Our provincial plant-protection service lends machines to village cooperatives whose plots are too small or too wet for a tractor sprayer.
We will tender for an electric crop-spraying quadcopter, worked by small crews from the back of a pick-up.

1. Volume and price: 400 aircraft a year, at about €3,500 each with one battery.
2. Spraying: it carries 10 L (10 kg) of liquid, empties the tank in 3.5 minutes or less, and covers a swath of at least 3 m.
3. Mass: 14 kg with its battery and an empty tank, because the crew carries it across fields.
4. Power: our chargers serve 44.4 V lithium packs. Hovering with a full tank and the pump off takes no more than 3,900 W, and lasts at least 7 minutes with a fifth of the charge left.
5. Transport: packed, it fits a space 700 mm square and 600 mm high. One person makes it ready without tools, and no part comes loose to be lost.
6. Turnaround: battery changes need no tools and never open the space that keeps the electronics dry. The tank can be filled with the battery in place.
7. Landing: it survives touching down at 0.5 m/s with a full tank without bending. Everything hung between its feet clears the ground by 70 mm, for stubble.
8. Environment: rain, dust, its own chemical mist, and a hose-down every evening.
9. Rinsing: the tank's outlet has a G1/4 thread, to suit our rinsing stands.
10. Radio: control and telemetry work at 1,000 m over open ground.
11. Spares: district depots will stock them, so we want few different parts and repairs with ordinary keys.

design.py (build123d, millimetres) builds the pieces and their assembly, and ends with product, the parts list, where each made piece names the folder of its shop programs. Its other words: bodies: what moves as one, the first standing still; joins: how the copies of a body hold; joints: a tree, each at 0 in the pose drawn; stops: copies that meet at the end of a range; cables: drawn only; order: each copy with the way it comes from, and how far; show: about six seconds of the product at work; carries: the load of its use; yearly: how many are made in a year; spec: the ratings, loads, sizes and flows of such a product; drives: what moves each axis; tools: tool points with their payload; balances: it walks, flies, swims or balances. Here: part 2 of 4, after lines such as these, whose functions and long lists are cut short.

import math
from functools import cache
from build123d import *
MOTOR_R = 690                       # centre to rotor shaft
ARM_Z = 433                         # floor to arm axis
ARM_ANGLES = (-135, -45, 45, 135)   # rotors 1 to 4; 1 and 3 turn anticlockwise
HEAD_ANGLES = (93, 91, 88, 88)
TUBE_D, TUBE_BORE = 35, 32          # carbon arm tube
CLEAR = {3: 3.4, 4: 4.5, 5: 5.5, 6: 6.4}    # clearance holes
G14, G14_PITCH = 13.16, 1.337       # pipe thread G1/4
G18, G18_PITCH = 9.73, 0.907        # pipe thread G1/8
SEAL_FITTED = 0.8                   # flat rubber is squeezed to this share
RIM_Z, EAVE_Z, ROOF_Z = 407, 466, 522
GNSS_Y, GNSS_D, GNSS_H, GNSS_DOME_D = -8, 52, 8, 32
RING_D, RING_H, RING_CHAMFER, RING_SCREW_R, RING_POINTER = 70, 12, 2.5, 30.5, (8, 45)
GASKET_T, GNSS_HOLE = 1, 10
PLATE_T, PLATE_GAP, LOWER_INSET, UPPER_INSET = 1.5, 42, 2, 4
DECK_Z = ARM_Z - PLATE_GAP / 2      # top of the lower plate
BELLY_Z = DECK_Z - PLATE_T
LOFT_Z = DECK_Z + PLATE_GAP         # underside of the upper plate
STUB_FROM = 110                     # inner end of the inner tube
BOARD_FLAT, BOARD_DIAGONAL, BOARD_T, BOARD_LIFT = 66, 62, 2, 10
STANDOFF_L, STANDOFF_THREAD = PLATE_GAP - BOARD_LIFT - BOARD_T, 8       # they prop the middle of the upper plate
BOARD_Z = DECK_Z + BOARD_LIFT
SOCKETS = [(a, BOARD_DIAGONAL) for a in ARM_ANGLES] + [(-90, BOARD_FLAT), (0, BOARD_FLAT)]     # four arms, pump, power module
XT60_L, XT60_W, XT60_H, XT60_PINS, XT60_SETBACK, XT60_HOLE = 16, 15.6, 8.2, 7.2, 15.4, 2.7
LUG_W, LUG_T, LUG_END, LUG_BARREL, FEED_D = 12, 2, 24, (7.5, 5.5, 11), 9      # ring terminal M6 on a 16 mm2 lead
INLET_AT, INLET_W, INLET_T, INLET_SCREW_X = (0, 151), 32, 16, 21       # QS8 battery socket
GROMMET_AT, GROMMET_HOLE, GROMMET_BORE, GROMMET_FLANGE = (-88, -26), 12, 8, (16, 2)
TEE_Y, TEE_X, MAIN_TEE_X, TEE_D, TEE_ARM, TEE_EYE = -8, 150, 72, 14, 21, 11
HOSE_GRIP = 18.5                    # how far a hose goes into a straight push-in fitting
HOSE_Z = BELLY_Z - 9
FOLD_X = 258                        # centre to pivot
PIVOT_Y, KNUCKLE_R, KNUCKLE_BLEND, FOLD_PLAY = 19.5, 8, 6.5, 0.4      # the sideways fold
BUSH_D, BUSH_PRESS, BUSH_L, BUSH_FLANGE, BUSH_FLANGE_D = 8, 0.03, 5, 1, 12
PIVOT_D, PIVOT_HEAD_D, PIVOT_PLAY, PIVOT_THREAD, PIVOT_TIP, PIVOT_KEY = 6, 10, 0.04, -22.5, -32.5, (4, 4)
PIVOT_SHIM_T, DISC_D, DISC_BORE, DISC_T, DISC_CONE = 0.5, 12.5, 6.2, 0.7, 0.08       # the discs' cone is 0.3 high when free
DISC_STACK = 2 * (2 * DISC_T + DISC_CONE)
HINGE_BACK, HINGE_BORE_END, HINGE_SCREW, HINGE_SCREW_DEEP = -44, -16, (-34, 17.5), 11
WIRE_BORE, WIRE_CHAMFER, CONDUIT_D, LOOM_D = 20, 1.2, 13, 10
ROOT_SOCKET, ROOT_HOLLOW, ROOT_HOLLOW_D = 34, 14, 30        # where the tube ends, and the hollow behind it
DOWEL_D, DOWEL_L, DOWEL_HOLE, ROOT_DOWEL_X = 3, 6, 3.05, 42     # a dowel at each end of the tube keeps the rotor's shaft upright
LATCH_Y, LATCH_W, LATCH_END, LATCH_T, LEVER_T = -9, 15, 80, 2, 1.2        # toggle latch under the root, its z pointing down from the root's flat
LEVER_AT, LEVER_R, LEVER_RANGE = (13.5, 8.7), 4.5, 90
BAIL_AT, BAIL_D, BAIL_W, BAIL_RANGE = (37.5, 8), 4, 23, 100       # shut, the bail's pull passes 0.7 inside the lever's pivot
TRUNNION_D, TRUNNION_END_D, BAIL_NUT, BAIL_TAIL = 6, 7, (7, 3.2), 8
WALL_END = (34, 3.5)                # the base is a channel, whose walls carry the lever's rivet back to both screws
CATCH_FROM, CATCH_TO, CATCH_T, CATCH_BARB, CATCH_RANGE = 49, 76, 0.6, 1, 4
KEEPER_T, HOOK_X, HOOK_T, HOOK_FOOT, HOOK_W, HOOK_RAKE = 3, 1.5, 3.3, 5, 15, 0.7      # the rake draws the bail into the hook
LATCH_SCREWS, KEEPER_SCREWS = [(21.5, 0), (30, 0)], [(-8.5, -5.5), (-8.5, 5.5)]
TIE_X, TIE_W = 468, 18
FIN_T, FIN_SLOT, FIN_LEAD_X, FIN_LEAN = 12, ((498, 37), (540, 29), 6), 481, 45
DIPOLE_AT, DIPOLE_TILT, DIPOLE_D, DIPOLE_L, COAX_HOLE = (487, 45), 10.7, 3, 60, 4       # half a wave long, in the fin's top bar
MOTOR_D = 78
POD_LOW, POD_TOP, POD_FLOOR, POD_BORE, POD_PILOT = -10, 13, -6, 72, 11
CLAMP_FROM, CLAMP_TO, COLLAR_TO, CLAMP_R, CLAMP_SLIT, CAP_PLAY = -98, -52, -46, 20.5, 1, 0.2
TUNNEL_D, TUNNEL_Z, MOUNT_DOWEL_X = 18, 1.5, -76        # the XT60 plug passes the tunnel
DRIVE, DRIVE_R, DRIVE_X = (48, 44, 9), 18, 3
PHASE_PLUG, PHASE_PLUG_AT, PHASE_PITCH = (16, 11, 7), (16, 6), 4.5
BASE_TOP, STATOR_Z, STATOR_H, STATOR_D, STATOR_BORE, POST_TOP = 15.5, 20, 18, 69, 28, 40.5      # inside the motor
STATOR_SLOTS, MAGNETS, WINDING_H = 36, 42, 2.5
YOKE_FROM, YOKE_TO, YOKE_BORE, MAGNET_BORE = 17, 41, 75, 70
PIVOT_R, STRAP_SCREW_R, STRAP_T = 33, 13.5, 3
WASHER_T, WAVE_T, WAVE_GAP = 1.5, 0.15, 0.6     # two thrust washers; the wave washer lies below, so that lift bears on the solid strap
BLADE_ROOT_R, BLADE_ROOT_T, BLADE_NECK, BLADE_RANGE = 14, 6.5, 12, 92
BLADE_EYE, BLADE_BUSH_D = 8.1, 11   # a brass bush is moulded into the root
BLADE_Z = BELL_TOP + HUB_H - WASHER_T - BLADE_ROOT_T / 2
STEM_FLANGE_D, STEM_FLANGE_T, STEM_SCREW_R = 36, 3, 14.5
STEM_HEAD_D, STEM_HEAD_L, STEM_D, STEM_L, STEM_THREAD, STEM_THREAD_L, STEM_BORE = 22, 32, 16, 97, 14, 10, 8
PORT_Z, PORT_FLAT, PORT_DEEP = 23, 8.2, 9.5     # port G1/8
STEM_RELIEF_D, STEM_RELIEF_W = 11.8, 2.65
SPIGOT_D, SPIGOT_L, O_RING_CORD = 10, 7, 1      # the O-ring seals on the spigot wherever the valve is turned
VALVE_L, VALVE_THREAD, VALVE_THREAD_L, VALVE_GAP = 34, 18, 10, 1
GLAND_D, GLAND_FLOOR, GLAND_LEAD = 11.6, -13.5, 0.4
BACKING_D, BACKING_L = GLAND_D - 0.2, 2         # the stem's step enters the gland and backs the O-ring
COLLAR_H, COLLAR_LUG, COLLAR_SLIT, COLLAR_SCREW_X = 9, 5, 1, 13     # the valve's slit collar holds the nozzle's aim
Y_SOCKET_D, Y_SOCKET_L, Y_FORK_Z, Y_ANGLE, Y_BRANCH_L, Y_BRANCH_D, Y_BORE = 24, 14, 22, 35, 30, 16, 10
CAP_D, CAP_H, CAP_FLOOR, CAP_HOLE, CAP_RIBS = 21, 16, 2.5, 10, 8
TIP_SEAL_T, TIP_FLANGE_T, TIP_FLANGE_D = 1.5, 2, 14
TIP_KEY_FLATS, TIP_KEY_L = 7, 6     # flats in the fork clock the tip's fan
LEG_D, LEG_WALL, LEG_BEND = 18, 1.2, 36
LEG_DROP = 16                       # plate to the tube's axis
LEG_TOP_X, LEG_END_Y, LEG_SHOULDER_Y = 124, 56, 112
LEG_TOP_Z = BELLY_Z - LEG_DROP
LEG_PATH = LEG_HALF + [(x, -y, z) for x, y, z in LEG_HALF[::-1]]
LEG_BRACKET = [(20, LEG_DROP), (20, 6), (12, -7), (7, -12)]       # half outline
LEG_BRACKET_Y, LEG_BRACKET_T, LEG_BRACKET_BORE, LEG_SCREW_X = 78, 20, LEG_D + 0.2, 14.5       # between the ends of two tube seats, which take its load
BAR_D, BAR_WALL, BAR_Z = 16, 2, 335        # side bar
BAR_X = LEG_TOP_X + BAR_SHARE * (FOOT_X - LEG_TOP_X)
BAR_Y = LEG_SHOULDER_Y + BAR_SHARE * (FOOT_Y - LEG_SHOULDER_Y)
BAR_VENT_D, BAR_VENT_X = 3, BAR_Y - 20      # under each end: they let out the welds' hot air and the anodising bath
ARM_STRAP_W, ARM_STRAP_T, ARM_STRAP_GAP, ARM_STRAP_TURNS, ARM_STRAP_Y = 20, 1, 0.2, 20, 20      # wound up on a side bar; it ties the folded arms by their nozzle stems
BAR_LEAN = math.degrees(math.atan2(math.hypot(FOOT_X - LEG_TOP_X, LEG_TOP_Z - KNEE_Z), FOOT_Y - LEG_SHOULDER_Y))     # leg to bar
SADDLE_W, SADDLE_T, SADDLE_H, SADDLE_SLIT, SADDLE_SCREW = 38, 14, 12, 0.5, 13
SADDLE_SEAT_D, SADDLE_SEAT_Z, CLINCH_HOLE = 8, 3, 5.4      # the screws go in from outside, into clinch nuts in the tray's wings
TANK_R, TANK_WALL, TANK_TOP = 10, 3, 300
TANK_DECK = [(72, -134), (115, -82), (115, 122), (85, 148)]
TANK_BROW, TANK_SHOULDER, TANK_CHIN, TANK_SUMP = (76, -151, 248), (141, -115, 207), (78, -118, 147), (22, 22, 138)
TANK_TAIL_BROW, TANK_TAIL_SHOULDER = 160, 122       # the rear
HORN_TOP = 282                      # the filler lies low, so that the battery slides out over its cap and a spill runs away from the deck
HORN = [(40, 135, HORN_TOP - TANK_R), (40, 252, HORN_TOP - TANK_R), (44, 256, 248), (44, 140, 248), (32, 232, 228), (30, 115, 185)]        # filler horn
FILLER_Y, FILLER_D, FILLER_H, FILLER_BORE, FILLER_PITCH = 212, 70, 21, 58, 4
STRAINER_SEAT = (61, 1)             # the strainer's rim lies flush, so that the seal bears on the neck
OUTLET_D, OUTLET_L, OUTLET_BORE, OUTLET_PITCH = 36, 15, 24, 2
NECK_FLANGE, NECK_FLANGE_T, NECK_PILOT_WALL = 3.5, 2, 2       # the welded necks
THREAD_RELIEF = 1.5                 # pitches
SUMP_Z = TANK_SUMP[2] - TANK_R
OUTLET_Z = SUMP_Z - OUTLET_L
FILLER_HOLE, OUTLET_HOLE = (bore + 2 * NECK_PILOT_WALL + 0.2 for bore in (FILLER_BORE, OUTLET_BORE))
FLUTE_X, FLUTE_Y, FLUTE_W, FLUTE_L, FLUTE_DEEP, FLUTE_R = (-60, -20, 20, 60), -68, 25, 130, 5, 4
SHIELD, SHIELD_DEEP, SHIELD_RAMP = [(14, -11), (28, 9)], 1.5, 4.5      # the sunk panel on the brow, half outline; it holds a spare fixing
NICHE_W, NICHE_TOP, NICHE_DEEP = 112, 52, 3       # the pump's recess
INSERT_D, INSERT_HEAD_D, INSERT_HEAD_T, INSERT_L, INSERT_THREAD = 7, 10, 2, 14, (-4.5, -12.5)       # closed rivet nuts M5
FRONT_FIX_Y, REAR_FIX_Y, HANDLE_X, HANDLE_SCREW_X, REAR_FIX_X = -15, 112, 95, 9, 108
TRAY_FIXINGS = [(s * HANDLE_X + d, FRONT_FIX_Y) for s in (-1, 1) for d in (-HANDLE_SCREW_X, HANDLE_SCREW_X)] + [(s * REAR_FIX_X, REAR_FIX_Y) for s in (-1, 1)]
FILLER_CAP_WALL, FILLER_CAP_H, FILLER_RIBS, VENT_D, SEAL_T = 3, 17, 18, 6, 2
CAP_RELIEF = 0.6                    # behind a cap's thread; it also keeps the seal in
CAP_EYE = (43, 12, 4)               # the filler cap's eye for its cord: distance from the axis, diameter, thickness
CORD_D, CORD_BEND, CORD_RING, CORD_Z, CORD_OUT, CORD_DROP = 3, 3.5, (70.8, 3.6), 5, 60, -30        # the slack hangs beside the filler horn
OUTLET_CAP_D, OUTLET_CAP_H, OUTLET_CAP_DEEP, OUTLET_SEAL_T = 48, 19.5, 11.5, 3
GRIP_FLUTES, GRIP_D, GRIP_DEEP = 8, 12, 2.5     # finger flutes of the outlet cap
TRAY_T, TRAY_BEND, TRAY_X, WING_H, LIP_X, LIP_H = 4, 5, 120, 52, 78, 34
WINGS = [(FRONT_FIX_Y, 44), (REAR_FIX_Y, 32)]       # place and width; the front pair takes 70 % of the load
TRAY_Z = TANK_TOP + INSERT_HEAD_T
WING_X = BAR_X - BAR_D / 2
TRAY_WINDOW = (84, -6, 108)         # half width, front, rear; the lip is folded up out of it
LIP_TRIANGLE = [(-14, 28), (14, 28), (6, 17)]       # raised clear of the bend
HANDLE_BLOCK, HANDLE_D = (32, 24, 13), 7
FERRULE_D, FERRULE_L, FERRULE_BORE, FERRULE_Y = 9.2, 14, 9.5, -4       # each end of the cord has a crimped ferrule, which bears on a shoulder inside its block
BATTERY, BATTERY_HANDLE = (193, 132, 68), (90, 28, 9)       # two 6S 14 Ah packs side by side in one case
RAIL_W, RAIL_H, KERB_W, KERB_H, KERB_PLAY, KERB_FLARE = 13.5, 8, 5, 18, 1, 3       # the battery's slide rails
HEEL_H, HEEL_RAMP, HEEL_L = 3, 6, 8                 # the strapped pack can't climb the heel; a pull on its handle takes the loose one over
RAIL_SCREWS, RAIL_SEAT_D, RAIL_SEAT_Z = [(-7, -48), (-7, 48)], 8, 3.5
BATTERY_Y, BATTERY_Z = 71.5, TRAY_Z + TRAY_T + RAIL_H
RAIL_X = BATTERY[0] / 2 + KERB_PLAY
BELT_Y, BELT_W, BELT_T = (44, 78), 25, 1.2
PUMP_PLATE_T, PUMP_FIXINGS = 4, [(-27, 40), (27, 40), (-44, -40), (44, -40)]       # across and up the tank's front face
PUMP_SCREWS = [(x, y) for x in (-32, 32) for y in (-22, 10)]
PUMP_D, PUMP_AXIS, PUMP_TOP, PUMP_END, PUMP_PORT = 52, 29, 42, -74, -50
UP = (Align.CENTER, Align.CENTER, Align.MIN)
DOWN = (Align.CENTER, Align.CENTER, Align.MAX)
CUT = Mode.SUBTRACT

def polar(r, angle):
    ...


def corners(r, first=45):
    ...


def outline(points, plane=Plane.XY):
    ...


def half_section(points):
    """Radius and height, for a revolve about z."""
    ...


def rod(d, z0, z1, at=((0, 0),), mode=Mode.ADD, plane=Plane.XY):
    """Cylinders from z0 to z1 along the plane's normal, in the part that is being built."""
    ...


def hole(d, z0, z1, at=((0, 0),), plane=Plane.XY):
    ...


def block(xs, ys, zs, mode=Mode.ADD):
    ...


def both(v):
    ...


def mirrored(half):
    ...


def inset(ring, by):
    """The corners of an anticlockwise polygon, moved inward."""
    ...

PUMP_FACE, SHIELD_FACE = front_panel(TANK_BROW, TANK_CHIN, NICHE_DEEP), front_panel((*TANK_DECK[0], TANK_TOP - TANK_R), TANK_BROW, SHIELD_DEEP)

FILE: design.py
# ================================================================ nozzle
THREAD_END = -STEM_L - STEM_THREAD_L
STEM_END = THREAD_END - SPIGOT_L
STEM_PROFILE = [(SPIGOT_D / 2 - 0.5, STEM_END), (SPIGOT_D / 2, STEM_END + 1), (SPIGOT_D / 2, THREAD_END - BACKING_L),
                (BACKING_D / 2, THREAD_END - BACKING_L), (BACKING_D / 2, THREAD_END),
                (STEM_THREAD / 2 - 1, THREAD_END), (STEM_THREAD / 2, THREAD_END + 1), (STEM_THREAD / 2, -STEM_L), (STEM_D / 2, -STEM_L),
                (STEM_D / 2, -STEM_HEAD_L - 3), (STEM_HEAD_D / 2, -STEM_HEAD_L), (STEM_HEAD_D / 2, -STEM_FLANGE_T),
                (STEM_FLANGE_D / 2, -STEM_FLANGE_T), (STEM_FLANGE_D / 2, 0)]
PORT_FLAT_FROM, STEM_BORE_END = -12, 2 - PORT_Z


def make_nozzle_stem():
    with BuildPart() as stem:
        revolve(half_section([(0, STEM_END), *STEM_PROFILE, (0, 0)]))
        with Locations((0, 0, -STEM_L - STEM_RELIEF_W)):
            add(tube(STEM_D, STEM_RELIEF_D, STEM_RELIEF_W), mode=CUT)
        hole(STEM_BORE, STEM_END, STEM_BORE_END)
        block((-STEM_HEAD_D, -PORT_FLAT), both(STEM_HEAD_D), (-STEM_HEAD_L - 3, PORT_FLAT_FROM), CUT)
        hole(G18, -STEM_HEAD_D, PORT_DEEP - PORT_FLAT, [(0, -PORT_Z)], Plane.YZ)
        hole(CLEAR[3], -STEM_FLANGE_T, 0, corners(STEM_SCREW_R))
    return stem.part


BRANCHES = [Pos(0, 0, -Y_FORK_Z) * Rot(180 + a, 0, 0) for a in both(Y_ANGLE)]      # z along each branch
Y_THROAT = [(0, 0), (VALVE_THREAD / 2, 0), (VALVE_THREAD / 2, -VALVE_THREAD_L - 1), (Y_BORE / 2, -Y_SOCKET_L - 1), (Y_BORE / 2 - 0.2, -Y_FORK_Z), (0, -Y_FORK_Z)]
Y_PASSAGE = [(0, 0), (Y_BORE / 2 - 0.6, 0), (Y_BORE / 2, Y_BRANCH_L - TIP_KEY_L), (0, Y_BRANCH_L - TIP_KEY_L)]


def ribbed_cap(bore, wall, height, floor, vent, ribs):
    """A screw cap, mouth at z = 0 and floor at the top, drafted and ribbed for the fingers."""
    r, taper = bore / 2 + wall, height * math.tan(math.radians(1.2))
    with BuildPart() as cap:
        revolve(half_section([(0, 0), (r + taper / 2, 0), (r - taper / 2, height - 1), (r - taper / 2 - 1, height), (0, height)]))
        with PolarLocations(r - 0.4, ribs):
            Cone(1.5, 1.1, height - 1.5, align=UP)
        hole(bore, 0, height - floor)
        hole(vent, 0, height)
    return cap.part


# ================================================================ legs
def bent_line(path, bend):
    """Straights and bends of a centre line."""
    points = [Vector(p) for p in path]
    edges, start = [], points[0]
    for a, b, c in zip(points, points[1:], points[2:]):
        come, go = (b - a).normalized(), (c - b).normalized()
        reach = bend * math.tan(math.radians(come.get_angle(go)) / 2)
        edges += [Edge.make_line(start, b - come * reach), Edge.make_tangent_arc(b - come * reach, come, b + go * reach)]
        start = b + go * reach
    return Wire(edges + [Edge.make_line(start, points[-1])])


def make_leg_hoop():
    with BuildPart() as hoop:
        with BuildSketch(Plane(LEG_PATH[0], z_dir=(0, -1, 0))):
            Circle(LEG_D / 2)
            Circle(LEG_D / 2 - LEG_WALL, mode=CUT)
        sweep(path=bent_line(LEG_PATH, LEG_BEND))
        for y in both(LEG_BRACKET_Y):
            hole(CLEAR[4], LEG_TOP_Z - LEG_D, LEG_TOP_Z + LEG_D, [(LEG_TOP_X, y)])
    return hoop.part


COPES = [Plane((s * BAR_Y, 0, 0), z_dir=Vector(0, 0, 1).rotate(Axis.Y, -s * (90 - BAR_LEAN))) for s in (1, -1)]     # z up each leg


def make_side_bar():
    with BuildPart() as bar:
        rod(BAR_D, *both(BAR_Y - 1), plane=Plane.YZ)
        hole(BAR_D - 2 * BAR_WALL, *both(BAR_Y), plane=Plane.YZ)
        for cope in COPES:
            hole(LEG_D, -40, 40, plane=cope)
        hole(BAR_VENT_D, -BAR_D, 0, [(x, 0) for x in both(BAR_VENT_X)])
    return bar.part


def make_leg_bracket():
    with BuildPart() as bracket:
        extrude(outline(mirrored(LEG_BRACKET), Plane.XZ), LEG_BRACKET_T / 2, both=True)
        hole(LEG_BRACKET_BORE, *both(LEG_BRACKET_T), plane=Plane.XZ)
        hole(CLEAR[4], *both(LEG_DROP))
        hole(4, LEG_DROP - 11, LEG_DROP, [(x, 0) for x in both(LEG_SCREW_X)])
    return bracket.part


SADDLE_FOOT = SADDLE_SLIT - BAR_D / 2
SADDLE = [(SADDLE_W / 2, SADDLE_FOOT), (SADDLE_W / 2, SADDLE_SEAT_Z), (7, SADDLE_H)]
SADDLE_SCREWS = [(x, 0) for x in both(SADDLE_SCREW)]


def make_tank_clamp():
    """Draws a wing of the tray against the side bar; the bar lies along y, the foot faces -z."""
    with BuildPart() as saddle:
        extrude(outline(mirrored(SADDLE), Plane.XZ), SADDLE_T / 2, both=True)
        hole(BAR_D, *both(SADDLE_T), plane=Plane.XZ)
        block(both(BAR_D / 2), both(SADDLE_T), (-BAR_D, 0), CUT)
        hole(CLEAR[4], -BAR_D, SADDLE_H, SADDLE_SCREWS)
        hole(SADDLE_SEAT_D, SADDLE_SEAT_Z, SADDLE_H, SADDLE_SCREWS)
    return saddle.part


# ================================================================ tank
def rounded_hull(half, radius):
    """The convex body round these points and their mirror images, with round edges."""
    with BuildPart() as hull:
        ConvexPolyhedron(mirrored(half))
        offset(amount=radius)
    return hull.part


def recess(floor, ring, radius, slope, depth, high):
    """The room of a recess with sloping sides, grown by depth; ring is the outline of its floor."""
    with BuildPart() as room:
        for rise in (0, high):
            grow = depth * (math.hypot(1, slope) - slope) + slope * rise
            with BuildSketch(floor.offset(rise - depth)) as level:
                add(outline(inset(ring, -grow)))
                fillet(level.vertices(), radius + grow)
        loft(ruled=True)
    return room.part


@cache
def tank_body(depth):
    """The tank's form, depth inside its outer face."""
    points = [(x, y, TANK_TOP - TANK_R) for x, y in TANK_DECK] + [TANK_BROW, TANK_SHOULDER, TANK_CHIN, TANK_SUMP]
    points += [(x, y, z) for (x, _, z), y in ((TANK_BROW, TANK_TAIL_BROW), (TANK_SHOULDER, TANK_TAIL_SHOULDER), (TANK_CHIN, -TANK_CHIN[1]), (TANK_SUMP, -TANK_SUMP[1]))]
    flute = recess(Plane((0, FLUTE_Y, TANK_TOP - FLUTE_DEEP)), mirrored([(FLUTE_W / 2, -FLUTE_L), (FLUTE_W / 2, 0)]), FLUTE_R, 0.6, depth, FLUTE_DEEP + 1)
    with BuildPart() as body:
        add(rounded_hull(points, TANK_R - depth))
        add(rounded_hull(HORN, TANK_R - depth))
        with Locations(*[(x, 0) for x in FLUTE_X]):
            add(flute, mode=CUT)
        add(recess(SHIELD_FACE, mirrored(SHIELD), 2, SHIELD_RAMP / SHIELD_DEEP, depth, SHIELD_DEEP + 0.5), mode=CUT)
        add(recess(PUMP_FACE, mirrored([(NICHE_W / 2, -2 * NICHE_TOP), (NICHE_W / 2, NICHE_TOP)]), 6, 1, depth, NICHE_DEEP + 1), mode=CUT)
    return body.part


def make_tank():
    with BuildPart() as tank:
        add(tank_body(0))
        add(tank_body(TANK_WALL), mode=CUT)
        hole(FILLER_HOLE, HORN_TOP - 5, HORN_TOP, [(0, FILLER_Y)])
        hole(OUTLET_HOLE, SUMP_Z, SUMP_Z + 5)
        hole(INSERT_D, TANK_TOP - 5, TANK_TOP, TRAY_FIXINGS)
        hole(INSERT_D, -5, 0, PUMP_FIXINGS, PUMP_FACE)
        hole(INSERT_D, -5, 0, plane=SHIELD_FACE)
    return tank.part


def neck_outside(d, length):
    """From the mouth to the rim of the flange."""
    return [(d / 2 - 1, length), (d / 2, length - 1), (d / 2, NECK_FLANGE_T), (d / 2 + NECK_FLANGE, NECK_FLANGE_T), (d / 2 + NECK_FLANGE, 0)]


def tank_neck(d, pitch, bore, length):
    """A threaded neck that is spin-welded into the tank's wall by its flange."""
    with BuildPart() as neck:
        pilot = bore / 2 + NECK_PILOT_WALL
        revolve(half_section([(bore / 2, length), *neck_outside(d, length), (pilot, 0), (pilot, -TANK_WALL), (bore / 2, -TANK_WALL)]))
        with Locations((0, 0, NECK_FLANGE_T)):
            add(tube(d + 1, d - 1.3 * pitch, THREAD_RELIEF * pitch), mode=CUT)
    return neck.part


FILLER_NECK, OUTLET_NECK = (FILLER_D, FILLER_PITCH, FILLER_BORE, FILLER_H), (OUTLET_D, OUTLET_PITCH, OUTLET_BORE, OUTLET_L)


def make_filler_neck():
    with BuildPart() as neck:
        add(tank_neck(*FILLER_NECK))
        hole(STRAINER_SEAT[0], FILLER_H - STRAINER_SEAT[1], FILLER_H)
    return neck.part


def make_outlet_neck():
    return tank_neck(*OUTLET_NECK)


def make_filler_cap():
    with BuildPart() as cap:
        add(ribbed_cap(FILLER_D, FILLER_CAP_WALL, FILLER_CAP_H, FILLER_CAP_WALL, VENT_D, FILLER_RIBS))
        eye_x, eye_d, eye_t = CAP_EYE
        with Locations((eye_x, 0)):
            Cone(eye_d / 2, eye_d / 2 - 0.1, eye_t, align=UP)
        hole(CORD_D + 0.5, 0, eye_t, [(eye_x, 0)])
        floor = FILLER_CAP_H - FILLER_CAP_WALL
        hole(FILLER_D + CAP_RELIEF, floor - THREAD_RELIEF * FILLER_PITCH, floor)
    return cap.part


def make_filler_seal():
    return tube(FILLER_D - 1, FILLER_BORE - 2, SEAL_T)


GRIPS = [polar((OUTLET_CAP_D + GRIP_D) / 2 - GRIP_DEEP, 360 * i / GRIP_FLUTES) for i in range(GRIP_FLUTES)]


def make_outlet_cap():
    with BuildPart() as cap:
        rod(OUTLET_CAP_D, 0, OUTLET_CAP_H)
        chamfer(cap.edges().filter_by(GeomType.CIRCLE), 1)
        floor = OUTLET_CAP_H - OUTLET_CAP_DEEP
        hole(OUTLET_D, floor, OUTLET_CAP_H)
        hole(OUTLET_D + CAP_RELIEF, floor, floor + THREAD_RELIEF * OUTLET_PITCH)
        hole(G14, 0, OUTLET_CAP_H)
        hole(GRIP_D, 0, OUTLET_CAP_H, GRIPS)
    return cap.part


def make_outlet_seal():
    return tube(OUTLET_D - 1, OUTLET_BORE, OUTLET_SEAL_T)


def flange(root, face, height, plane):
    """Section of a strip that leaves the floor at root and folds up, its outer face at face."""
    inner = face - math.copysign(TRAY_T, face - root)
    with BuildSketch(plane) as section:
        add(outline([(root, 0), (face, 0), (face, height), (inner, height), (inner, TRAY_T), (root, TRAY_T)]))
        fillet(section.vertices().sort_by_distance((face, 0))[0], TRAY_BEND + TRAY_T)
        fillet(section.vertices().sort_by_distance((inner, TRAY_T))[0], TRAY_BEND)
    return section.sketch


LIP = (TRAY_WINDOW[1], BATTERY_Y - BATTERY[1] / 2 - 0.5, LIP_H)       # root, outer face, height
BELT_X = RAIL_X + KERB_W
WING_SCREW_Z = [BAR_Z - TRAY_Z + z for z in both(SADDLE_SCREW)]
RAIL_FIXINGS = [(side * (RAIL_X + x), BATTERY_Y + y) for side in (1, -1) for x, y in RAIL_SCREWS]


def tray_floor():
    """Two cross bars that run out into the wings, and a strip under each rail."""
    with BuildSketch() as floor:
        with Locations((0, (FRONT_FIX_Y + REAR_FIX_Y) / 2)):
            Rectangle(2 * BELT_X, REAR_FIX_Y - FRONT_FIX_Y)
        for y, width in WINGS:
            with Locations((0, y)):
                Rectangle(2 * TRAY_X, width)
        fillet([v for v in floor.vertices() if abs(abs(v.X) - BELT_X) < 0.01], 4)
        half, front, rear = TRAY_WINDOW
        with Locations((0, (front + rear) / 2)):
            RectangleRounded(2 * half, rear - front, 3, mode=CUT)
        with Locations(*TRAY_FIXINGS):
            Circle(CLEAR[5] / 2, mode=CUT)
    return floor.sketch


def make_battery_tray():
    with BuildPart() as tray:
        extrude(tray_floor(), TRAY_T)
        extrude(flange(*LIP, Plane.YZ), LIP_X, both=True)
        for y, width in WINGS:
            for side in (1, -1):
                extrude(flange(side * TRAY_X, side * WING_X, WING_H, Plane.XZ.offset(-y)), width / 2, both=True)
            hole(CLINCH_HOLE, *both(WING_X), [(y, z) for z in WING_SCREW_Z], Plane.YZ)
        extrude(outline(LIP_TRIANGLE, Plane.XZ.offset(-LIP[1])), TRAY_T + 1, both=True, mode=CUT)
        hole(4, 0, TRAY_T, RAIL_FIXINGS)
    return tray.part


HEEL_FROM = BATTERY[1] / 2 + 0.5
RAIL_END = HEEL_FROM + HEEL_L - 1
RAIL_BED = [(HEEL_FROM, RAIL_H), (HEEL_FROM + HEEL_RAMP, RAIL_H + HEEL_H), (RAIL_END, RAIL_H + HEEL_H)]


def make_battery_rail():
    """The pack slides on the bed, at -x of the kerb; both ends are alike, so that one rail serves either side."""
    with BuildPart() as rail:
        extrude(outline(mirrored(RAIL_BED + [(RAIL_END, 0)]), Plane.YZ), RAIL_W, dir=(-1, 0, 0))
        block((0, KERB_W), both(RAIL_END), (0, KERB_H))
        for end in (1, -1):
            flare = [(0, end * HEEL_FROM), (KERB_FLARE, end * RAIL_END), (0, end * RAIL_END)]
            extrude(outline(flare, Plane.XY.offset(RAIL_H + HEEL_H)), KERB_H, dir=(0, 0, 1), mode=CUT)
        hole(CLEAR[4], 0, RAIL_H, RAIL_SCREWS)
        hole(RAIL_SEAT_D, RAIL_SEAT_Z, RAIL_H, RAIL_SCREWS)
    return rail.part


FERRULE_SEAT = Plane((0, FERRULE_Y, HANDLE_BLOCK[2] / 2), z_dir=(0, 1, 0))


def make_handle_block():
    with BuildPart() as handle:
        with BuildSketch():
            RectangleRounded(*HANDLE_BLOCK[:2], 4)
        extrude(amount=HANDLE_BLOCK[2])
        hole(CLEAR[5], 0, HANDLE_BLOCK[2], [(x, 0) for x in both(HANDLE_SCREW_X)])
        hole(HANDLE_D, *both(HANDLE_BLOCK[1]), plane=FERRULE_SEAT)
        hole(FERRULE_BORE, 0, HANDLE_BLOCK[1], plane=FERRULE_SEAT)
    return handle.part


def make_pump_bracket():
    with BuildPart() as bracket:
        with BuildSketch() as plan:
            add(outline(mirrored([(52, -48), (52, -32), (38, -32), (38, 50), (17, 50), (17, 20)])))
            fillet(plan.vertices(), 5)
            with Locations((0, -14)):
                RectangleRounded(40, 44, 6, mode=CUT)
        extrude(amount=PUMP_PLATE_T)
        hole(CLEAR[5], 0, PUMP_PLATE_T, PUMP_FIXINGS)
        hole(4, 0, PUMP_PLATE_T, PUMP_SCREWS)
    return bracket.part


# ================================================================ bought parts
def tube(d, bore, length):
    with BuildPart() as ring:
        rod(d, 0, length)
        hole(bore, 0, length)
    return ring.part


def hexagon(flats, z0, z1, mode=Mode.ADD, plane=Plane.XY):
    extrude(outline([polar(flats / math.sqrt(3), 60 * i) for i in range(6)], plane.offset(z0)), z1 - z0, dir=plane.z_dir, mode=mode)


def make_screw(kind, d, length):
    head, high, key = {"ISO4762": {3: (5.5, 3, 2.5), 4: (7, 4, 3), 5: (8.5, 5, 4)},
                       "ISO7380": {3: (5.7, 1.65, 2), 4: (7.6, 2.2, 2.5), 5: (9.5, 2.75, 3), 6: (10.5, 3.3, 4)}, "TAPPING": {2.9: (5.6, 2.2, 1.8)}}[kind][d]
    r, tip = head / 2, 0.12 * d
    crown = [(r, 0.9 * high), (r - 0.1 * high, high)] if kind == "ISO4762" else [(r, 0.15 * high), (0.8 * r, 0.65 * high), (0.5 * r, high)]
    with BuildPart() as screw:
        revolve(half_section([(0, -length), (d / 2 - tip, -length), (d / 2, tip - length), (d / 2, 0), (r, 0), *crown, (0, high)]))
        hexagon(key, 0.4 * high, high, CUT)
    return screw.part


def make_locknut(d):
    flats, high, whole = {3: (5.5, 2.4, 4), 4: (7, 3.2, 5), 6: (10, 5.2, 7)}[d]
    with BuildPart() as nut:
        hexagon(flats, 0, high)
        rod(0.92 * flats, high, whole)
        hole(d, 0, whole)
    return nut.part


def make_standoff():
    with BuildPart() as standoff:
        rod(6.49, 0, STANDOFF_L)
        chamfer(standoff.edges().filter_by(GeomType.CIRCLE), 0.44)
        hexagon(5.5, 0, STANDOFF_L, Mode.INTERSECT, Plane.XY.rotated((0, 0, 30)))
        hole(3, 0, STANDOFF_THREAD)
        hole(3, STANDOFF_L - STANDOFF_THREAD, STANDOFF_L)
    return standoff.part


def make_clinch_nut():
    with BuildPart() as nut:
        rod(7.9, 0, 2)
        rod(CLINCH_HOLE, -0.9, 0)
        hole(4, -0.9, 2)
    return nut.part


def make_dowel():
    with BuildPart() as dowel:
        rod(DOWEL_D, 0, DOWEL_L)
        chamfer(dowel.edges().filter_by(GeomType.CIRCLE), 0.3)
    return dowel.part


def make_pivot_bush():
    with BuildPart() as bush:
        rod(BUSH_FLANGE_D, 0, BUSH_FLANGE)
        rod(BUSH_D + BUSH_PRESS, -BUSH_L, 0)
        hole(PIVOT_D, -BUSH_L, BUSH_FLANGE)
    return bush.part


def make_disc_springs():
    """Two nested pairs, rim to rim, at their working height."""
    with BuildPart() as stack:
        bore, rim = DISC_BORE / 2, DISC_D / 2
        revolve(half_section([(bore, 0), (rim, DISC_CONE), (rim, DISC_STACK - DISC_CONE), (bore, DISC_STACK), (bore, DISC_STACK - 2 * DISC_T),
                              (rim - 0.5, DISC_STACK / 2), (bore, 2 * DISC_T)]))
    return stack.part


def make_blade_bush():
    with BuildPart() as bush:
        rod(BLADE_BUSH_D, *both(BLADE_ROOT_T / 2))
        hole(BLADE_EYE, *both(BLADE_ROOT_T / 2))
    return bush.part


def make_wave_washer():
    """Three waves, at their working height."""
    rise = (WAVE_GAP - WAVE_T) / 2
    rims = [Edge.make_spline([(*polar(r, a), rise + rise * math.cos(math.radians(3 * a))) for a in range(0, 360, 10)], periodic=True) for r in (4.1, 7)]
    with BuildPart() as washer:
        extrude(Face.make_surface_from_curves(*rims), WAVE_T, dir=(0, 0, 1))
    return washer.part


LEVER_TOP, LEVER_NOSE = LEVER_AT[1] + LEVER_R, LEVER_AT[0] - LEVER_AT[1] + LATCH_T
LATCH_BASE_W, CATCH_Y, RIVET_D = LATCH_W - 2 * LEVER_T - 0.3, LATCH_W / 2 + 0.2, 3.5


def make_latch_base():
    with BuildPart() as base:
        (x, z), ear = LEVER_AT, LEVER_R - LEVER_T - 0.3
        block((x - LEVER_R, CATCH_FROM + 4), both(LATCH_BASE_W / 2), (0, LATCH_T))
        wall = [(x - ear, 0), (WALL_END[0], 0), WALL_END, (x, z + ear), (x - ear, z)]
        extrude(outline(wall, Plane.XZ), LATCH_BASE_W / 2, both=True)
        rod(2 * ear, *both(LATCH_BASE_W / 2), [LEVER_AT], plane=Plane.XZ)
        block((0, LATCH_END), both(LATCH_BASE_W / 2 - LATCH_T), (LATCH_T, 2 * z), CUT)
        rod(RIVET_D, *both(LATCH_W / 2 + 0.5), [LEVER_AT], plane=Plane.XZ)
        hole(CLEAR[4], 0, LATCH_T, LATCH_SCREWS)
        block((CATCH_FROM - 3, CATCH_FROM + 2), (0, CATCH_Y + 2 * CATCH_T), (0, LATCH_T))       # the safety catch stands here
    return base.part


def make_latch_catch():
    """The safety catch: a spring leaf beside the lever. Its barb snaps over the shut lever, and the thumb must push it aside."""
    with BuildPart() as catch:
        leaf, top, barb = (CATCH_Y, CATCH_Y + CATCH_T), LEVER_AT[1], LEVER_TOP + 0.1
        block((CATCH_FROM - 3, CATCH_TO), leaf, (LATCH_T, top))
        head = [(leaf[0], top), (leaf[0], barb), (LATCH_W / 2 - CATCH_BARB, barb), (leaf[0], barb + 2.2), (leaf[1], barb + 2.2), (leaf[1], top)]
        extrude(outline(head, Plane.YZ.offset(CATCH_TO)), 7, dir=(-1, 0, 0))
    return catch.part


def make_latch_lever():
    """Shut, its flanges rest on the base's tail; open, its nose meets the base."""
    with BuildPart() as lever:
        x, z = LEVER_AT
        with BuildSketch(Plane.XZ):
            with Locations(LEVER_AT):
                Circle(LEVER_R)
            add(outline([(x, z - LEVER_R), (CATCH_FROM - 3, LATCH_T), (CATCH_FROM - 0.5, LATCH_T), (CATCH_FROM + 6, z), (LATCH_END, LEVER_TOP - 2), (LATCH_END, LEVER_TOP),
                         (LEVER_NOSE, LEVER_TOP), (LEVER_NOSE, LEVER_TOP - LEVER_T), (x, z)]))
        extrude(amount=LATCH_W / 2, both=True)
        block((0, LATCH_END), both(LATCH_W / 2 - LEVER_T), (0, LEVER_TOP - LEVER_T), CUT)
        hole(RIVET_D + 0.1, *both(LATCH_W), [LEVER_AT], Plane.XZ)
        hole(TRUNNION_D + 0.1, *both(LATCH_W), [BAIL_AT], Plane.XZ)
        with BuildSketch():
            SlotCenterPoint(Vector(LATCH_SCREWS[0]) / 2 + Vector(LATCH_SCREWS[1]) / 2, LATCH_SCREWS[1], 8.4)       # the screws go in here
        extrude(amount=LEVER_TOP, mode=CUT)
    return lever.part


def make_latch_bail():
    """A threaded U in a trunnion that goes right through the lever; its nuts set the pull."""
    with BuildPart() as bail:
        (x, z), (flats, nut_h) = BAIL_AT, BAIL_NUT
        bow, tail, seat = HOOK_X - BAIL_D / 2, x + BAIL_TAIL, TRUNNION_END_D / 2 - 0.1
        with BuildLine() as path:
            FilletPolyline((tail, -BAIL_W / 2, z), (bow, -BAIL_W / 2, z), (bow, BAIL_W / 2, z), (tail, BAIL_W / 2, z), radius=BAIL_D)
        with BuildSketch(Plane((tail, -BAIL_W / 2, z), z_dir=(1, 0, 0))):
            Circle(BAIL_D / 2)
        sweep(path=path.line)
        rod(TRUNNION_D, *both(LATCH_W / 2 + 1), [BAIL_AT], plane=Plane.XZ)
        for side in (1, -1):
            rod(TRUNNION_END_D, side * (LATCH_W / 2 + 0.2), side * (BAIL_W / 2 + 3), [BAIL_AT], plane=Plane.XZ)
            hexagon(flats, seat, seat + nut_h, plane=Plane((x, side * BAIL_W / 2, z), x_dir=(0, 0, 1), z_dir=(1, 0, 0)))
    return bail.part


def make_latch_keeper():
    with BuildPart() as keeper:
        face, lip = HOOK_X, BAIL_AT[1] + BAIL_D / 2 + 0.3
        block((KEEPER_SCREWS[0][0] - 5, face + HOOK_FOOT), both(BAIL_W / 2), (0, KEEPER_T))
        hook = [(face + HOOK_RAKE, 0), (face, BAIL_AT[1]), (face, lip), (-0.5, lip), (-0.5, lip + 1), (face, lip + 1.8), (face + HOOK_T - 1.2, lip + 1.8),
                (face + HOOK_T, BAIL_AT[1]), (face + HOOK_FOOT, KEEPER_T), (face + HOOK_FOOT, 0)]
        extrude(outline(hook, Plane.XZ), HOOK_W / 2, both=True)
        hole(CLEAR[4], 0, KEEPER_T, KEEPER_SCREWS)
    return keeper.part

def make_arm_tube(aerial=False):
    """It lies along x from the pivot, with a dowel's hole at each end."""
    with BuildPart() as arm:
        rod(TUBE_D, ROOT_SOCKET, MOTOR_R + CLAMP_TO - FOLD_X, plane=Plane.YZ)
        hole(TUBE_BORE, 0, MOTOR_R, plane=Plane.YZ)
        hole(DOWEL_HOLE, -TUBE_D, 0, [(ROOT_DOWEL_X, 0), (MOTOR_R + MOUNT_DOWEL_X - FOLD_X, 0)])
        if aerial:
            hole(COAX_HOLE, 0, TUBE_D, [(FIN_LEAD_X - FOLD_X, 0)], Plane(Rot(FIN_LEAN, 0, 0)))
    return arm.part


def make_split_grommet(d):
    """Shuts a bore of d round the leads; it is slit, and goes over them once their plug has passed. Its flange lies under z = 0."""
    with BuildPart() as grommet:
        r = d / 2 + 0.15
        revolve(half_section([(LOOM_D / 2, -2), (d / 2 + 1.5, -2), (d / 2 + 1.5, 0), (r, 0), (r, 5), (r - 0.6, 6), (LOOM_D / 2, 6)]))
    return grommet.part


def make_hose_tie():
    with BuildPart() as tie:
        for grow, width, xs, mode in ((0.9, TIE_W, [0], Mode.ADD), (1.5, TIE_W / 5, [0, *both(0.4 * TIE_W)], Mode.ADD), (0, TIE_W, [0], CUT)):      # band, three ribs, opening
            big, small, drop = TUBE_D / 2 + grow, 4.2 + grow, TUBE_D / 2 + 4.3
            slope = math.degrees(math.asin((big - small) / drop))
            a, b = polar(big, -slope), Vector(polar(small, -slope)) - Vector(0, drop)
            with BuildSketch(*[Plane.YZ.offset(x) for x in xs]):
                with BuildLine():
                    ThreePointArc(a, (0, big), (-a[0], a[1]))
                    ThreePointArc(b, (0, -drop - small), (-b.X, b.Y))
                    Line(a, b)
                    Line((-a[0], a[1]), (-b.X, b.Y))
                make_face()
            extrude(amount=width / 2, both=True, mode=mode)
    return tie.part


def make_stator():
    with BuildPart() as stator:
        with BuildSketch(Plane.XY.offset(STATOR_Z)):
            Circle(STATOR_D / 2)
            Circle(STATOR_BORE / 2, mode=CUT)
            with PolarLocations(STATOR_D / 2, STATOR_SLOTS):
                Rectangle(6, 1.6, mode=CUT)
            with PolarLocations(STATOR_BORE / 2 + 4, STATOR_SLOTS // 2):
                Circle(2.2, mode=CUT)       # air ways
        extrude(amount=STATOR_H)
        low, high = STATOR_Z - WINDING_H, STATOR_Z + STATOR_H + WINDING_H
        revolve(half_section([(21, low + 1), (22, low), (29, low), (30, low + 1), (30, high - 1), (29, high), (22, high), (21, high - 1)]))
    return stator.part


def make_magnet_ring():
    with BuildPart() as ring:
        rod(MOTOR_D, YOKE_FROM, YOKE_TO)
        hole(YOKE_BORE, YOKE_FROM, YOKE_TO)
        with BuildSketch(Plane.XY.offset(STATOR_Z)):
            with PolarLocations(MAGNET_BORE / 2, MAGNETS):
                Rectangle(3, 4.2, align=(Align.MIN, Align.CENTER))
        extrude(amount=STATOR_H)
    return ring.part


def module(size, radius=3):
    with BuildPart() as case:
        with BuildSketch():
            RectangleRounded(*size[:2], radius)
        extrude(amount=size[2])
        chamfer(case.faces().sort_by(Axis.Z)[-1].edges(), 0.8)
    return case.part


def phase_section(grow):
    """Three poles in a row, keyed by a cut corner."""
    w, h = PHASE_PLUG[0] / 2 + grow, PHASE_PLUG[2] / 2 + grow
    return outline([(-w, -h), (w, -h), (w, h - 2), (w - 2, h), (-w, h)], Plane.XZ)


PHASE_SOCKET = Pos(*PHASE_PLUG_AT, DRIVE[2] + PHASE_PLUG[2] / 2)


def make_motor_drive():
    with BuildPart() as drive:
        with Locations((DRIVE_X, 0)):
            add(module(DRIVE, DRIVE_R))
        extrude(PHASE_SOCKET * Pos(0, 0, -0.01) * phase_section(0), 10, dir=(0, 1, 0))
        extrude(PHASE_SOCKET * phase_section(-1), 7, dir=(0, 1, 0), mode=CUT)
    return drive.part


def make_phase_plug():
    with BuildPart() as plug:
        extrude(phase_section(-0.1), PHASE_PLUG[1], dir=(0, -1, 0))
        extrude(phase_section(-0.985), 7, dir=(0, 1, 0))
    return plug.part


def make_battery():
    with BuildPart() as pack:
        add(module(BATTERY, 5))
        width, reach, bar = BATTERY_HANDLE
        with BuildSketch(Plane((0, BATTERY[1] / 2, bar))):      # the handle lies low, so that a pull doesn't tip the pack
            RectangleRounded(width, 2 * reach, 14)
            RectangleRounded(width - 12, 2 * reach - 12, 8, mode=CUT)
        extrude(amount=bar)
    return pack.part


def make_lug():
    """The lead leaves along +x."""
    with BuildPart() as lug:
        d, bore, length = LUG_BARREL
        rod(LUG_W, 0, LUG_T)
        block((0, LUG_W / 2), both(LUG_W / 2), (0, LUG_T))
        for x, width, height, radius in ((LUG_W / 2, LUG_W, LUG_T, 0.4), (LUG_END - length, d, d, d / 2 - 0.02)):
            with BuildSketch(Plane((x, 0, height / 2), x_dir=(0, 1, 0), z_dir=(1, 0, 0))):
                RectangleRounded(width, height, radius)
        loft()
        rod(d, LUG_END - length, LUG_END, [(0, d / 2)], plane=Plane.YZ)
        hole(bore, LUG_END - length + 1, LUG_END, [(0, d / 2)], Plane.YZ)
        hole(CLEAR[6], 0, LUG_T)
    return lug.part


def make_controller():
    with BuildPart() as controller:
        add(module(CONTROLLER))
        for y in both(CONTROLLER[1] / 2):
            block((-22, 22), (y - 3, y + 3), (4, 12), CUT)      # keyed servo sockets
    return controller.part


def make_gnss_antenna():
    with BuildPart() as antenna:
        r = GNSS_DOME_D / 2
        revolve(half_section([(0, 0), (GNSS_D / 2, 0), (GNSS_D / 2, GNSS_H), (r, GNSS_H), (r, RING_H), (r - 3, RING_H + 2), (r - 9, RING_H + 3), (0, RING_H + 3)]))
    return antenna.part


def xt60_section(grow):
    """Keyed by two cut corners."""
    w, h, c = XT60_W / 2 + grow, XT60_H / 2 + grow, 2.4
    return outline([(-w, -h), (w - c, -h), (w, c - h), (w, h - c), (w - c, h), (-w, h)], Plane.YZ)


def make_power_socket():
    with BuildPart() as socket:
        extrude(xt60_section(0), XT60_L, dir=(-1, 0, 0))
        extrude(xt60_section(-1), 7, dir=(-1, 0, 0), mode=CUT)
    return socket.part


def make_power_plug():
    with BuildPart() as plug:
        extrude(xt60_section(0), XT60_L, dir=(1, 0, 0))
        extrude(xt60_section(-0.985), 7, dir=(-1, 0, 0))
    return plug.part


def make_battery_socket():
    with BuildPart() as socket:
        with BuildSketch():
            RectangleRounded(2 * INLET_SCREW_X + 8, INLET_T, 3)
        extrude(amount=3)
        with BuildSketch(Plane.XY.offset(-PLATE_T)):
            RectangleRounded(INLET_W, INLET_T, 3.2)
        extrude(amount=PLATE_T + 14)
        block(both(INLET_W / 2 - 2), both(INLET_T / 2 - 2), (-PLATE_T, 8), CUT)
        hole(3, 0, 3, [(x, 0) for x in both(INLET_SCREW_X)])
    return socket.part


def make_battery_plug():
    with BuildPart() as plug:
        with BuildSketch():
            RectangleRounded(INLET_W, INLET_T, 3.2)
        extrude(amount=-28)
        block(both(INLET_W / 2 - 1.985), both(INLET_T / 2 - 1.985), (0, 9))
    return plug.part


def make_grommet():
    """The panel lies under z = 0."""
    with BuildPart() as grommet:
        d, thick = GROMMET_FLANGE
        rod(d, 0, thick)
        rod(d, -PLATE_T - thick, -PLATE_T)
        fillet(grommet.edges().filter_by(GeomType.CIRCLE), 0.4 * thick)
        rod(GROMMET_HOLE, -PLATE_T, 0)
        hole(GROMMET_BORE, -PLATE_T - thick, thick)
        fillet([e for e in grommet.edges().filter_by(GeomType.CIRCLE) if abs(e.radius - GROMMET_BORE / 2) < 0.01], 0.2 * thick)
    return grommet.part


def make_tee(branch):
    """Push-in tee: the run along x for 8 mm hose, the branch along +y, and a screw eye."""
    with BuildPart() as tee:
        rod(TEE_D, *both(TEE_ARM), plane=Plane.YZ)
        rod(branch + 5, -TEE_ARM - branch + 8, 0, plane=Plane.XZ)
        rod(10, -4, BELLY_Z - HOSE_Z, [(-TEE_EYE + 0.5, TEE_EYE - 0.5)])
        hole(8, *both(TEE_ARM), plane=Plane.YZ)
        hole(branch, -TEE_ARM - branch + 8, -8, plane=Plane.XZ)
        hole(6, -9, 0, plane=Plane.XZ)
        hole(2.3, -4, BELLY_Z - HOSE_Z, [(-TEE_EYE, TEE_EYE)])
    return tee.part


def make_hose_fitting(thread, deep, hose, flats, length):
    """Straight push-in fitting: the thread points to -z."""
    with BuildPart() as fitting:
        hexagon(flats, 0, 5)
        rod(flats - 0.4, 5, length - 3)
        rod(hose + 1.5, length - 3, length - 1.5)
        rod(hose + 4, length - 1.5, length)
        rod(thread, -deep, 0)
        hole(hose - 2, -deep, length)
        hole(hose, length - HOSE_GRIP, length)
    return fitting.part


def make_outlet_elbow():
    with BuildPart() as elbow:
        rod(G14, 0, 7)
        hexagon(17, -5, 0)
        rod(16, -23.5, -5)
        rod(17, -30, 0, [(0, -14)], plane=Plane.YZ)
        hole(8, -19, 7)
        hole(12, -30, -10, [(0, -14)], Plane.YZ)
        hole(7.5, -12, 0, [(0, -14)], Plane.YZ)
    return elbow.part


def make_drip_valve():
    """It is screwed on the stem until the fork points the right way; the collar's screw then clamps it there."""
    with BuildPart() as valve:
        revolve(half_section([(0, 0), (11, 0), (11, -COLLAR_H), (9, -COLLAR_H - 2), (9, -28), (12, -30), (12, -VALVE_L), (VALVE_THREAD / 2, -VALVE_L),
                              (VALVE_THREAD / 2, -VALVE_L - VALVE_THREAD_L), (0, -VALVE_L - VALVE_THREAD_L)]))
        side = Plane((0, 0, -19), z_dir=(-1, 0, 0))
        rod(15, 0, 16, plane=side)
        rod(25, 15, 31, plane=side)
        rod(3, 16, 30, [polar(12.4, 45 * i) for i in range(8)], plane=side)
        rod(12, 31, 39, plane=side)
        block((0, COLLAR_SCREW_X + 4), both(COLLAR_LUG), (-COLLAR_H, 0))
        block((0, 2 * COLLAR_SCREW_X), both(COLLAR_SLIT / 2), (-COLLAR_H, 0), CUT)
        hole(CLEAR[3], 0, 2 * COLLAR_LUG, [(COLLAR_SCREW_X, -COLLAR_H / 2)], Plane.XZ)
        hole(3, -2 * COLLAR_LUG, 0, [(COLLAR_SCREW_X, -COLLAR_H / 2)], Plane.XZ)
        hole(STEM_THREAD, -STEM_THREAD_L, 0)
        hole(GLAND_D, GLAND_FLOOR, 0)
        with Locations((0, 0, -STEM_THREAD_L)):
            Cone(GLAND_D / 2, GLAND_D / 2 + GLAND_LEAD, GLAND_LEAD, align=DOWN, mode=CUT)
        hole(SPIGOT_D + 0.1, -STEM_THREAD_L - SPIGOT_L, 0)
        hole(STEM_BORE, -VALVE_L - VALVE_THREAD_L, 0)
    return valve.part


def make_o_ring():
    with BuildPart() as ring:
        Torus((SPIGOT_D + O_RING_CORD) / 2, O_RING_CORD / 2)
    return ring.part


def tip_key(d, flats):
    with BuildSketch() as key:
        Circle(d / 2)
        Rectangle(flats, d, mode=Mode.INTERSECT)
    return key.sketch


def make_nozzle_fork():
    with BuildPart() as fork:
        revolve(half_section([(0, 0), (Y_SOCKET_D / 2, 0), (Y_SOCKET_D / 2, 2 - Y_SOCKET_L), (Y_BRANCH_D / 2 + 0.5, -Y_SOCKET_L - 2),
                              (Y_BRANCH_D / 2 + 0.5, -Y_FORK_Z), (Y_BRANCH_D / 2 - 2, -Y_FORK_Z - 4), (0, -Y_FORK_Z - 4)]))
        for branch in BRANCHES:
            rod(Y_BRANCH_D, 0, Y_BRANCH_L, plane=Plane(branch))
        revolve(half_section(Y_THROAT), mode=CUT)
        for branch in BRANCHES:
            revolve(branch * half_section(Y_PASSAGE), Axis(branch), mode=CUT)
            extrude(branch * Pos(0, 0, Y_BRANCH_L) * tip_key(Y_BORE - 0.6, TIP_KEY_FLATS), -TIP_KEY_L, mode=CUT)
    return fork.part


def make_nozzle_cap():
    return ribbed_cap(Y_BRANCH_D, (CAP_D - Y_BRANCH_D) / 2, CAP_H, CAP_FLOOR, CAP_HOLE, CAP_RIBS)


def make_spray_tip():
    with BuildPart() as tip:
        rod(TIP_FLANGE_D, 0, TIP_FLANGE_T)
        rod(CAP_HOLE - 0.2, 0, 8)
        extrude(tip_key(8.6, TIP_KEY_FLATS - 0.2), -TIP_KEY_L)
        hole(4, -TIP_KEY_L, 5.5)
        hole(1, 0, 8)
        extrude(outline([(0, 6), (1.4, 8.1), (-1.4, 8.1)], Plane.XZ), 6, both=True, mode=CUT)
    return tip.part


def make_tank_insert():
    with BuildPart() as insert:
        rod(INSERT_HEAD_D, 0, INSERT_HEAD_T)
        rod(INSERT_D, -INSERT_L, 0)
        rod(1.35 * INSERT_D, -TANK_WALL - 1.5, -TANK_WALL)      # the collar that setting folds behind the wall
        hole(5, *INSERT_THREAD)
        hole(5.6, INSERT_THREAD[0], INSERT_HEAD_T)
    return insert.part


def make_vent_valve():
    """Duckbill: lets air in as the tank empties, and no liquid out. Its flange lies on z = 0."""
    with BuildPart() as valve:
        r, under = VENT_D / 2, -FILLER_CAP_WALL
        revolve(half_section([(1.2, 1), (r + 1.5, 1), (r + 1.5, 0), (r, 0), (r, under), (r + 0.5, under), (r - 0.5, under - 1.5), (1.2, under - 7), (0.5, under - 7)]))
    return valve.part


def make_cap_cord():
    """A ring in the filler neck's groove and a slack cord, knotted above the cap's eye; z = 0 is the neck's foot."""
    ring_d, ring_h = CORD_RING
    groove, eye = FILLER_D - 1.3 * FILLER_PITCH, CAP_EYE[0]
    x, y = polar((ring_d + groove) / 4, -45)
    knot = FILLER_H + SEAL_FITTED * SEAL_T + FILLER_CAP_WALL - FILLER_CAP_H + CAP_EYE[2]
    path = [(x, y, CORD_Z), (CORD_OUT, y, CORD_Z), (CORD_OUT, y, CORD_DROP), (CORD_OUT, 0, CORD_DROP), (CORD_OUT, 0, CORD_Z), (eye, 0, CORD_Z), (eye, 0, knot + 1)]
    with BuildPart() as cord:
        with BuildSketch(Plane(path[0], z_dir=(1, 0, 0))):
            Circle(CORD_D / 2)
        sweep(path=bent_line(path, CORD_BEND))
        with Locations((0, 0, CORD_Z - ring_h / 2)):
            add(tube(ring_d, groove, ring_h))
        rod(2 * CORD_D, knot, knot + CORD_D, [(eye, 0)])
    return cord.part


def make_strainer():
    with BuildPart() as basket:
        r, rim, under = FILLER_BORE / 2 - 0.3, STRAINER_SEAT[0] / 2 - 0.2, -STRAINER_SEAT[1]
        revolve(half_section([(0, -40), (r - 5, -40), (r, under), (rim, under), (rim, 0), (r - 1, 0), (r - 6, -39), (0, -39)]))
        hole(5, -41, -38, [(0, 0)] + [polar(14, 45 * i) for i in range(8)])        # the mesh
    return basket.part


def make_arm_strap():
    """A band wound up in half turns about two centres, which make a spiral; the bar lies along z."""
    step, sides = (ARM_STRAP_T + ARM_STRAP_GAP) / 2, []
    for start in (BAR_D / 2 + ARM_STRAP_T, BAR_D / 2):
        turns = [(step * (i % 2), (start + step * i) * (-1) ** i) for i in range(2 * ARM_STRAP_TURNS)]
        sides.append([[(c + r, 0), (c, r), (c - r, 0)] for c, r in turns])
    outer, inner = sides[0], [arc[::-1] for arc in sides[1][::-1]]
    edges = [Edge.make_three_point_arc(*arc) for arc in outer] + [Edge.make_line(outer[-1][-1], inner[0][0])]
    edges += [Edge.make_three_point_arc(*arc) for arc in inner] + [Edge.make_line(inner[-1][-1], outer[0][0])]
    with BuildPart() as strap:
        extrude(Face(Wire(edges)), ARM_STRAP_W, dir=(0, 0, 1))
    return strap.part


def make_battery_belt():
    """Over the pack and round the rails and the tray."""
    with BuildPart() as belt:
        path = mirrored([(BELT_X, -RAIL_H - TRAY_T), (BELT_X, KERB_H - RAIL_H), (BATTERY[0] / 2, BATTERY[2])])
        extrude(outline(inset(path, -BELT_T), Plane.XZ), BELT_W / 2, both=True)
        extrude(outline(path, Plane.XZ), BELT_W, both=True, mode=CUT)
    return belt.part


PUMP_SHAFT = Plane((0, 0, PUMP_AXIS), x_dir=(1, 0, 0), z_dir=(0, 1, 0))
PUMP_PORTS = Plane((0, PUMP_PORT, PUMP_AXIS), x_dir=(0, 1, 0), z_dir=(1, 0, 0))


def make_pump_body():
    """The foot lies on z = 0, the motor points to +y."""
    with BuildPart() as pump:
        block(both(38), (-28, 16), (0, 3))
        block(both(14), (-28, 16), (0, 10))
        rod(PUMP_D, -8, PUMP_TOP - 4, plane=PUMP_SHAFT)
        rod(PUMP_D - 12, 0, PUMP_TOP, plane=PUMP_SHAFT)
        with BuildSketch(PUMP_SHAFT.offset(-8)):
            RectangleRounded(PUMP_D + 2, PUMP_D - 2, 9)
        extrude(amount=PUMP_PORT - 2)
        with BuildSketch(PUMP_SHAFT.offset(PUMP_PORT)):
            RectangleRounded(34, 38, 8)
        extrude(amount=PUMP_END - PUMP_PORT)
        rod(5, PUMP_TOP, PUMP_TOP + 2, corners(14), plane=PUMP_SHAFT)       # screws of the motor's end shield
        rod(6, PUMP_PORT - 13, PUMP_PORT, [(x, y) for x in both(21) for y in both(19)], plane=PUMP_SHAFT)
        rod(18, *both(34), plane=PUMP_PORTS)
        hole(7, *both(34), plane=PUMP_PORTS)
        for side in (1, -1):
            hole(G14, side * 24, side * 34, plane=PUMP_PORTS)
        hole(PUMP_D - 6, 2, PUMP_TOP - 8, plane=PUMP_SHAFT)
        hole(24, -30, -14, plane=PUMP_SHAFT)
        hole(6.05, -34, PUMP_TOP, plane=PUMP_SHAFT)
        hole(CLEAR[4], 0, 3, PUMP_SCREWS)
    return pump.part


def make_pump_rotor():
    with BuildPart() as rotor:
        rod(6, -33.9, PUMP_TOP + 1, plane=PUMP_SHAFT)
        rod(PUMP_D - 8, 2.1, PUMP_TOP - 8.1, plane=PUMP_SHAFT)
        rod(19, -26, -18, [(1.5, 0)], plane=PUMP_SHAFT)       # the eccentric, with its bearing
    return rotor.part


def make_flow_meter():
    """Screws into the pump's inlet along -z; the hose comes in from -y."""
    with BuildPart() as meter:
        rod(G14, -8, 0)
        hexagon(17, 0, 5)
        rod(14, 5, 34)
        rod(28, -11, 11, [(0, 44)], plane=Plane.XZ)
        rod(17, 11, 28, [(0, 44)], plane=Plane.XZ)
        hole(7, -8, 44)
        hole(12, -6, 28, [(0, 44)], Plane.XZ)
    return meter.part


def make_pump_plug():
    with BuildPart() as plug:
        extrude(xt60_section(1), 2 * XT60_L, dir=(1, 0, 0))
    return plug.part


# ================================================================ where the copies stand
CONTROLLER, POWER_MODULE, RECEIVER, LIGHT = (54, 72, 17), (34, 52, 14), (28, 46, 13), (24, 24, 8)
STUB_L = FOLD_X + HINGE_BORE_END - STUB_FROM
FLIP = Rot(180, 0, 0)
ALONG = Plane.YZ.location           # z along the arm
ARMS = [Pos(0, 0, ARM_Z) * Rot(0, 0, a) for a in ARM_ANGLES]
FOLDS = [arm * Pos(FOLD_X, 0, 0) for arm in ARMS]
MOTORS = [arm * Pos(MOTOR_R, 0, 0) for arm in ARMS]
HEADS = [motor * Rot(0, 0, a) for motor, a in zip(MOTORS, HEAD_ANGLES)]
PIVOTS = [head * Rot(0, 0, a) * Pos(PIVOT_R, 0, BLADE_Z) for head in HEADS for a in (0, 180)]
STEMS = [motor * Pos(0, 0, POD_LOW) for motor in MOTORS]
VALVES = [stem * Pos(0, 0, -STEM_L - VALVE_GAP) for stem in STEMS]
FORKS = [valve * Pos(0, 0, -VALVE_L) for valve in VALVES]
MOUTHS = [fork * branch * Pos(0, 0, Y_BRANCH_L) for fork in FORKS for branch in BRANCHES]
AERIAL = ARMS[0] * Pos(FIN_LEAD_X, 0, 0) * Rot(FIN_LEAN, 0, 0)
SIDES = [Location(), Rot(0, 0, 180)]
SADDLES = [Pos(s * BAR_X, y, BAR_Z) * Rot(0, s * 90, 0) for s in (1, -1) for y in (FRONT_FIX_Y, REAR_FIX_Y)]
PLUGS = [Rot(0, 0, a) * Pos(r, 0, BOARD_Z + BOARD_T + XT60_H / 2) for a, r in SOCKETS]
PUMP_PLATE = PUMP_FACE.location * Pos(0, 0, INSERT_HEAD_T)
PUMP = PUMP_PLATE * Pos(0, 0, PUMP_PLATE_T)
PUMP_OUT = PUMP * PUMP_PORTS.location * Pos(0, 0, 34)
PUMP_IN = PUMP * PUMP_PORTS.location * FLIP * Pos(0, 0, 34) * Rot(0, 0, -128)
PUMP_PLUG = Pos(14, -220, 142) * Rot(0, 0, 125) * Rot(0, 52, 0)
FILLER = Pos(0, FILLER_Y, HORN_TOP + FILLER_H)
OUTLET_CAP_Z = OUTLET_Z - SEAL_FITTED * OUTLET_SEAL_T + OUTLET_CAP_DEEP - OUTLET_CAP_H
ELBOW = Pos(0, 0, OUTLET_CAP_Z) * Rot(0, 0, 50)
GNSS = Pos(0, GNSS_Y, ROOF_Z + SEAL_FITTED * GASKET_T)
FILLER_CAP = FILLER * Pos(0, 0, SEAL_FITTED * SEAL_T + FILLER_CAP_WALL - FILLER_CAP_H)
LATCHES = [fold * Pos(0, LATCH_Y, -PLATE_GAP / 2) * FLIP for fold in FOLDS]
PIVOT_FEET = [fold * Pos(0, PIVOT_Y, -PLATE_GAP / 2) * FLIP for fold in FOLDS]
RAILS = [Pos(0, BATTERY_Y, TRAY_Z + TRAY_T) * side * Pos(RAIL_X, 0, 0) for side in SIDES]
HANDLES = [Pos(x, FRONT_FIX_Y, TRAY_Z + TRAY_T) for x in both(HANDLE_X)]
TIPS = [mouth * Pos(0, 0, SEAL_FITTED * TIP_SEAL_T) for mouth in MOUTHS]
INLET = Pos(*INLET_AT, DECK_Z)
TOP_Z = LOFT_Z + PLATE_T
MODULES = {"Flight controller": Pos(0, 0, TOP_Z), "Power module": Pos(56, -10, TOP_Z), "Receiver": Pos(-54, 10, TOP_Z)}


def each(frames, *offsets):
    return [frame * place for frame in frames for place in offsets]


def spots(points, z, pose=Location()):
    return [Pos(x, y, z) * pose for x, y in points]
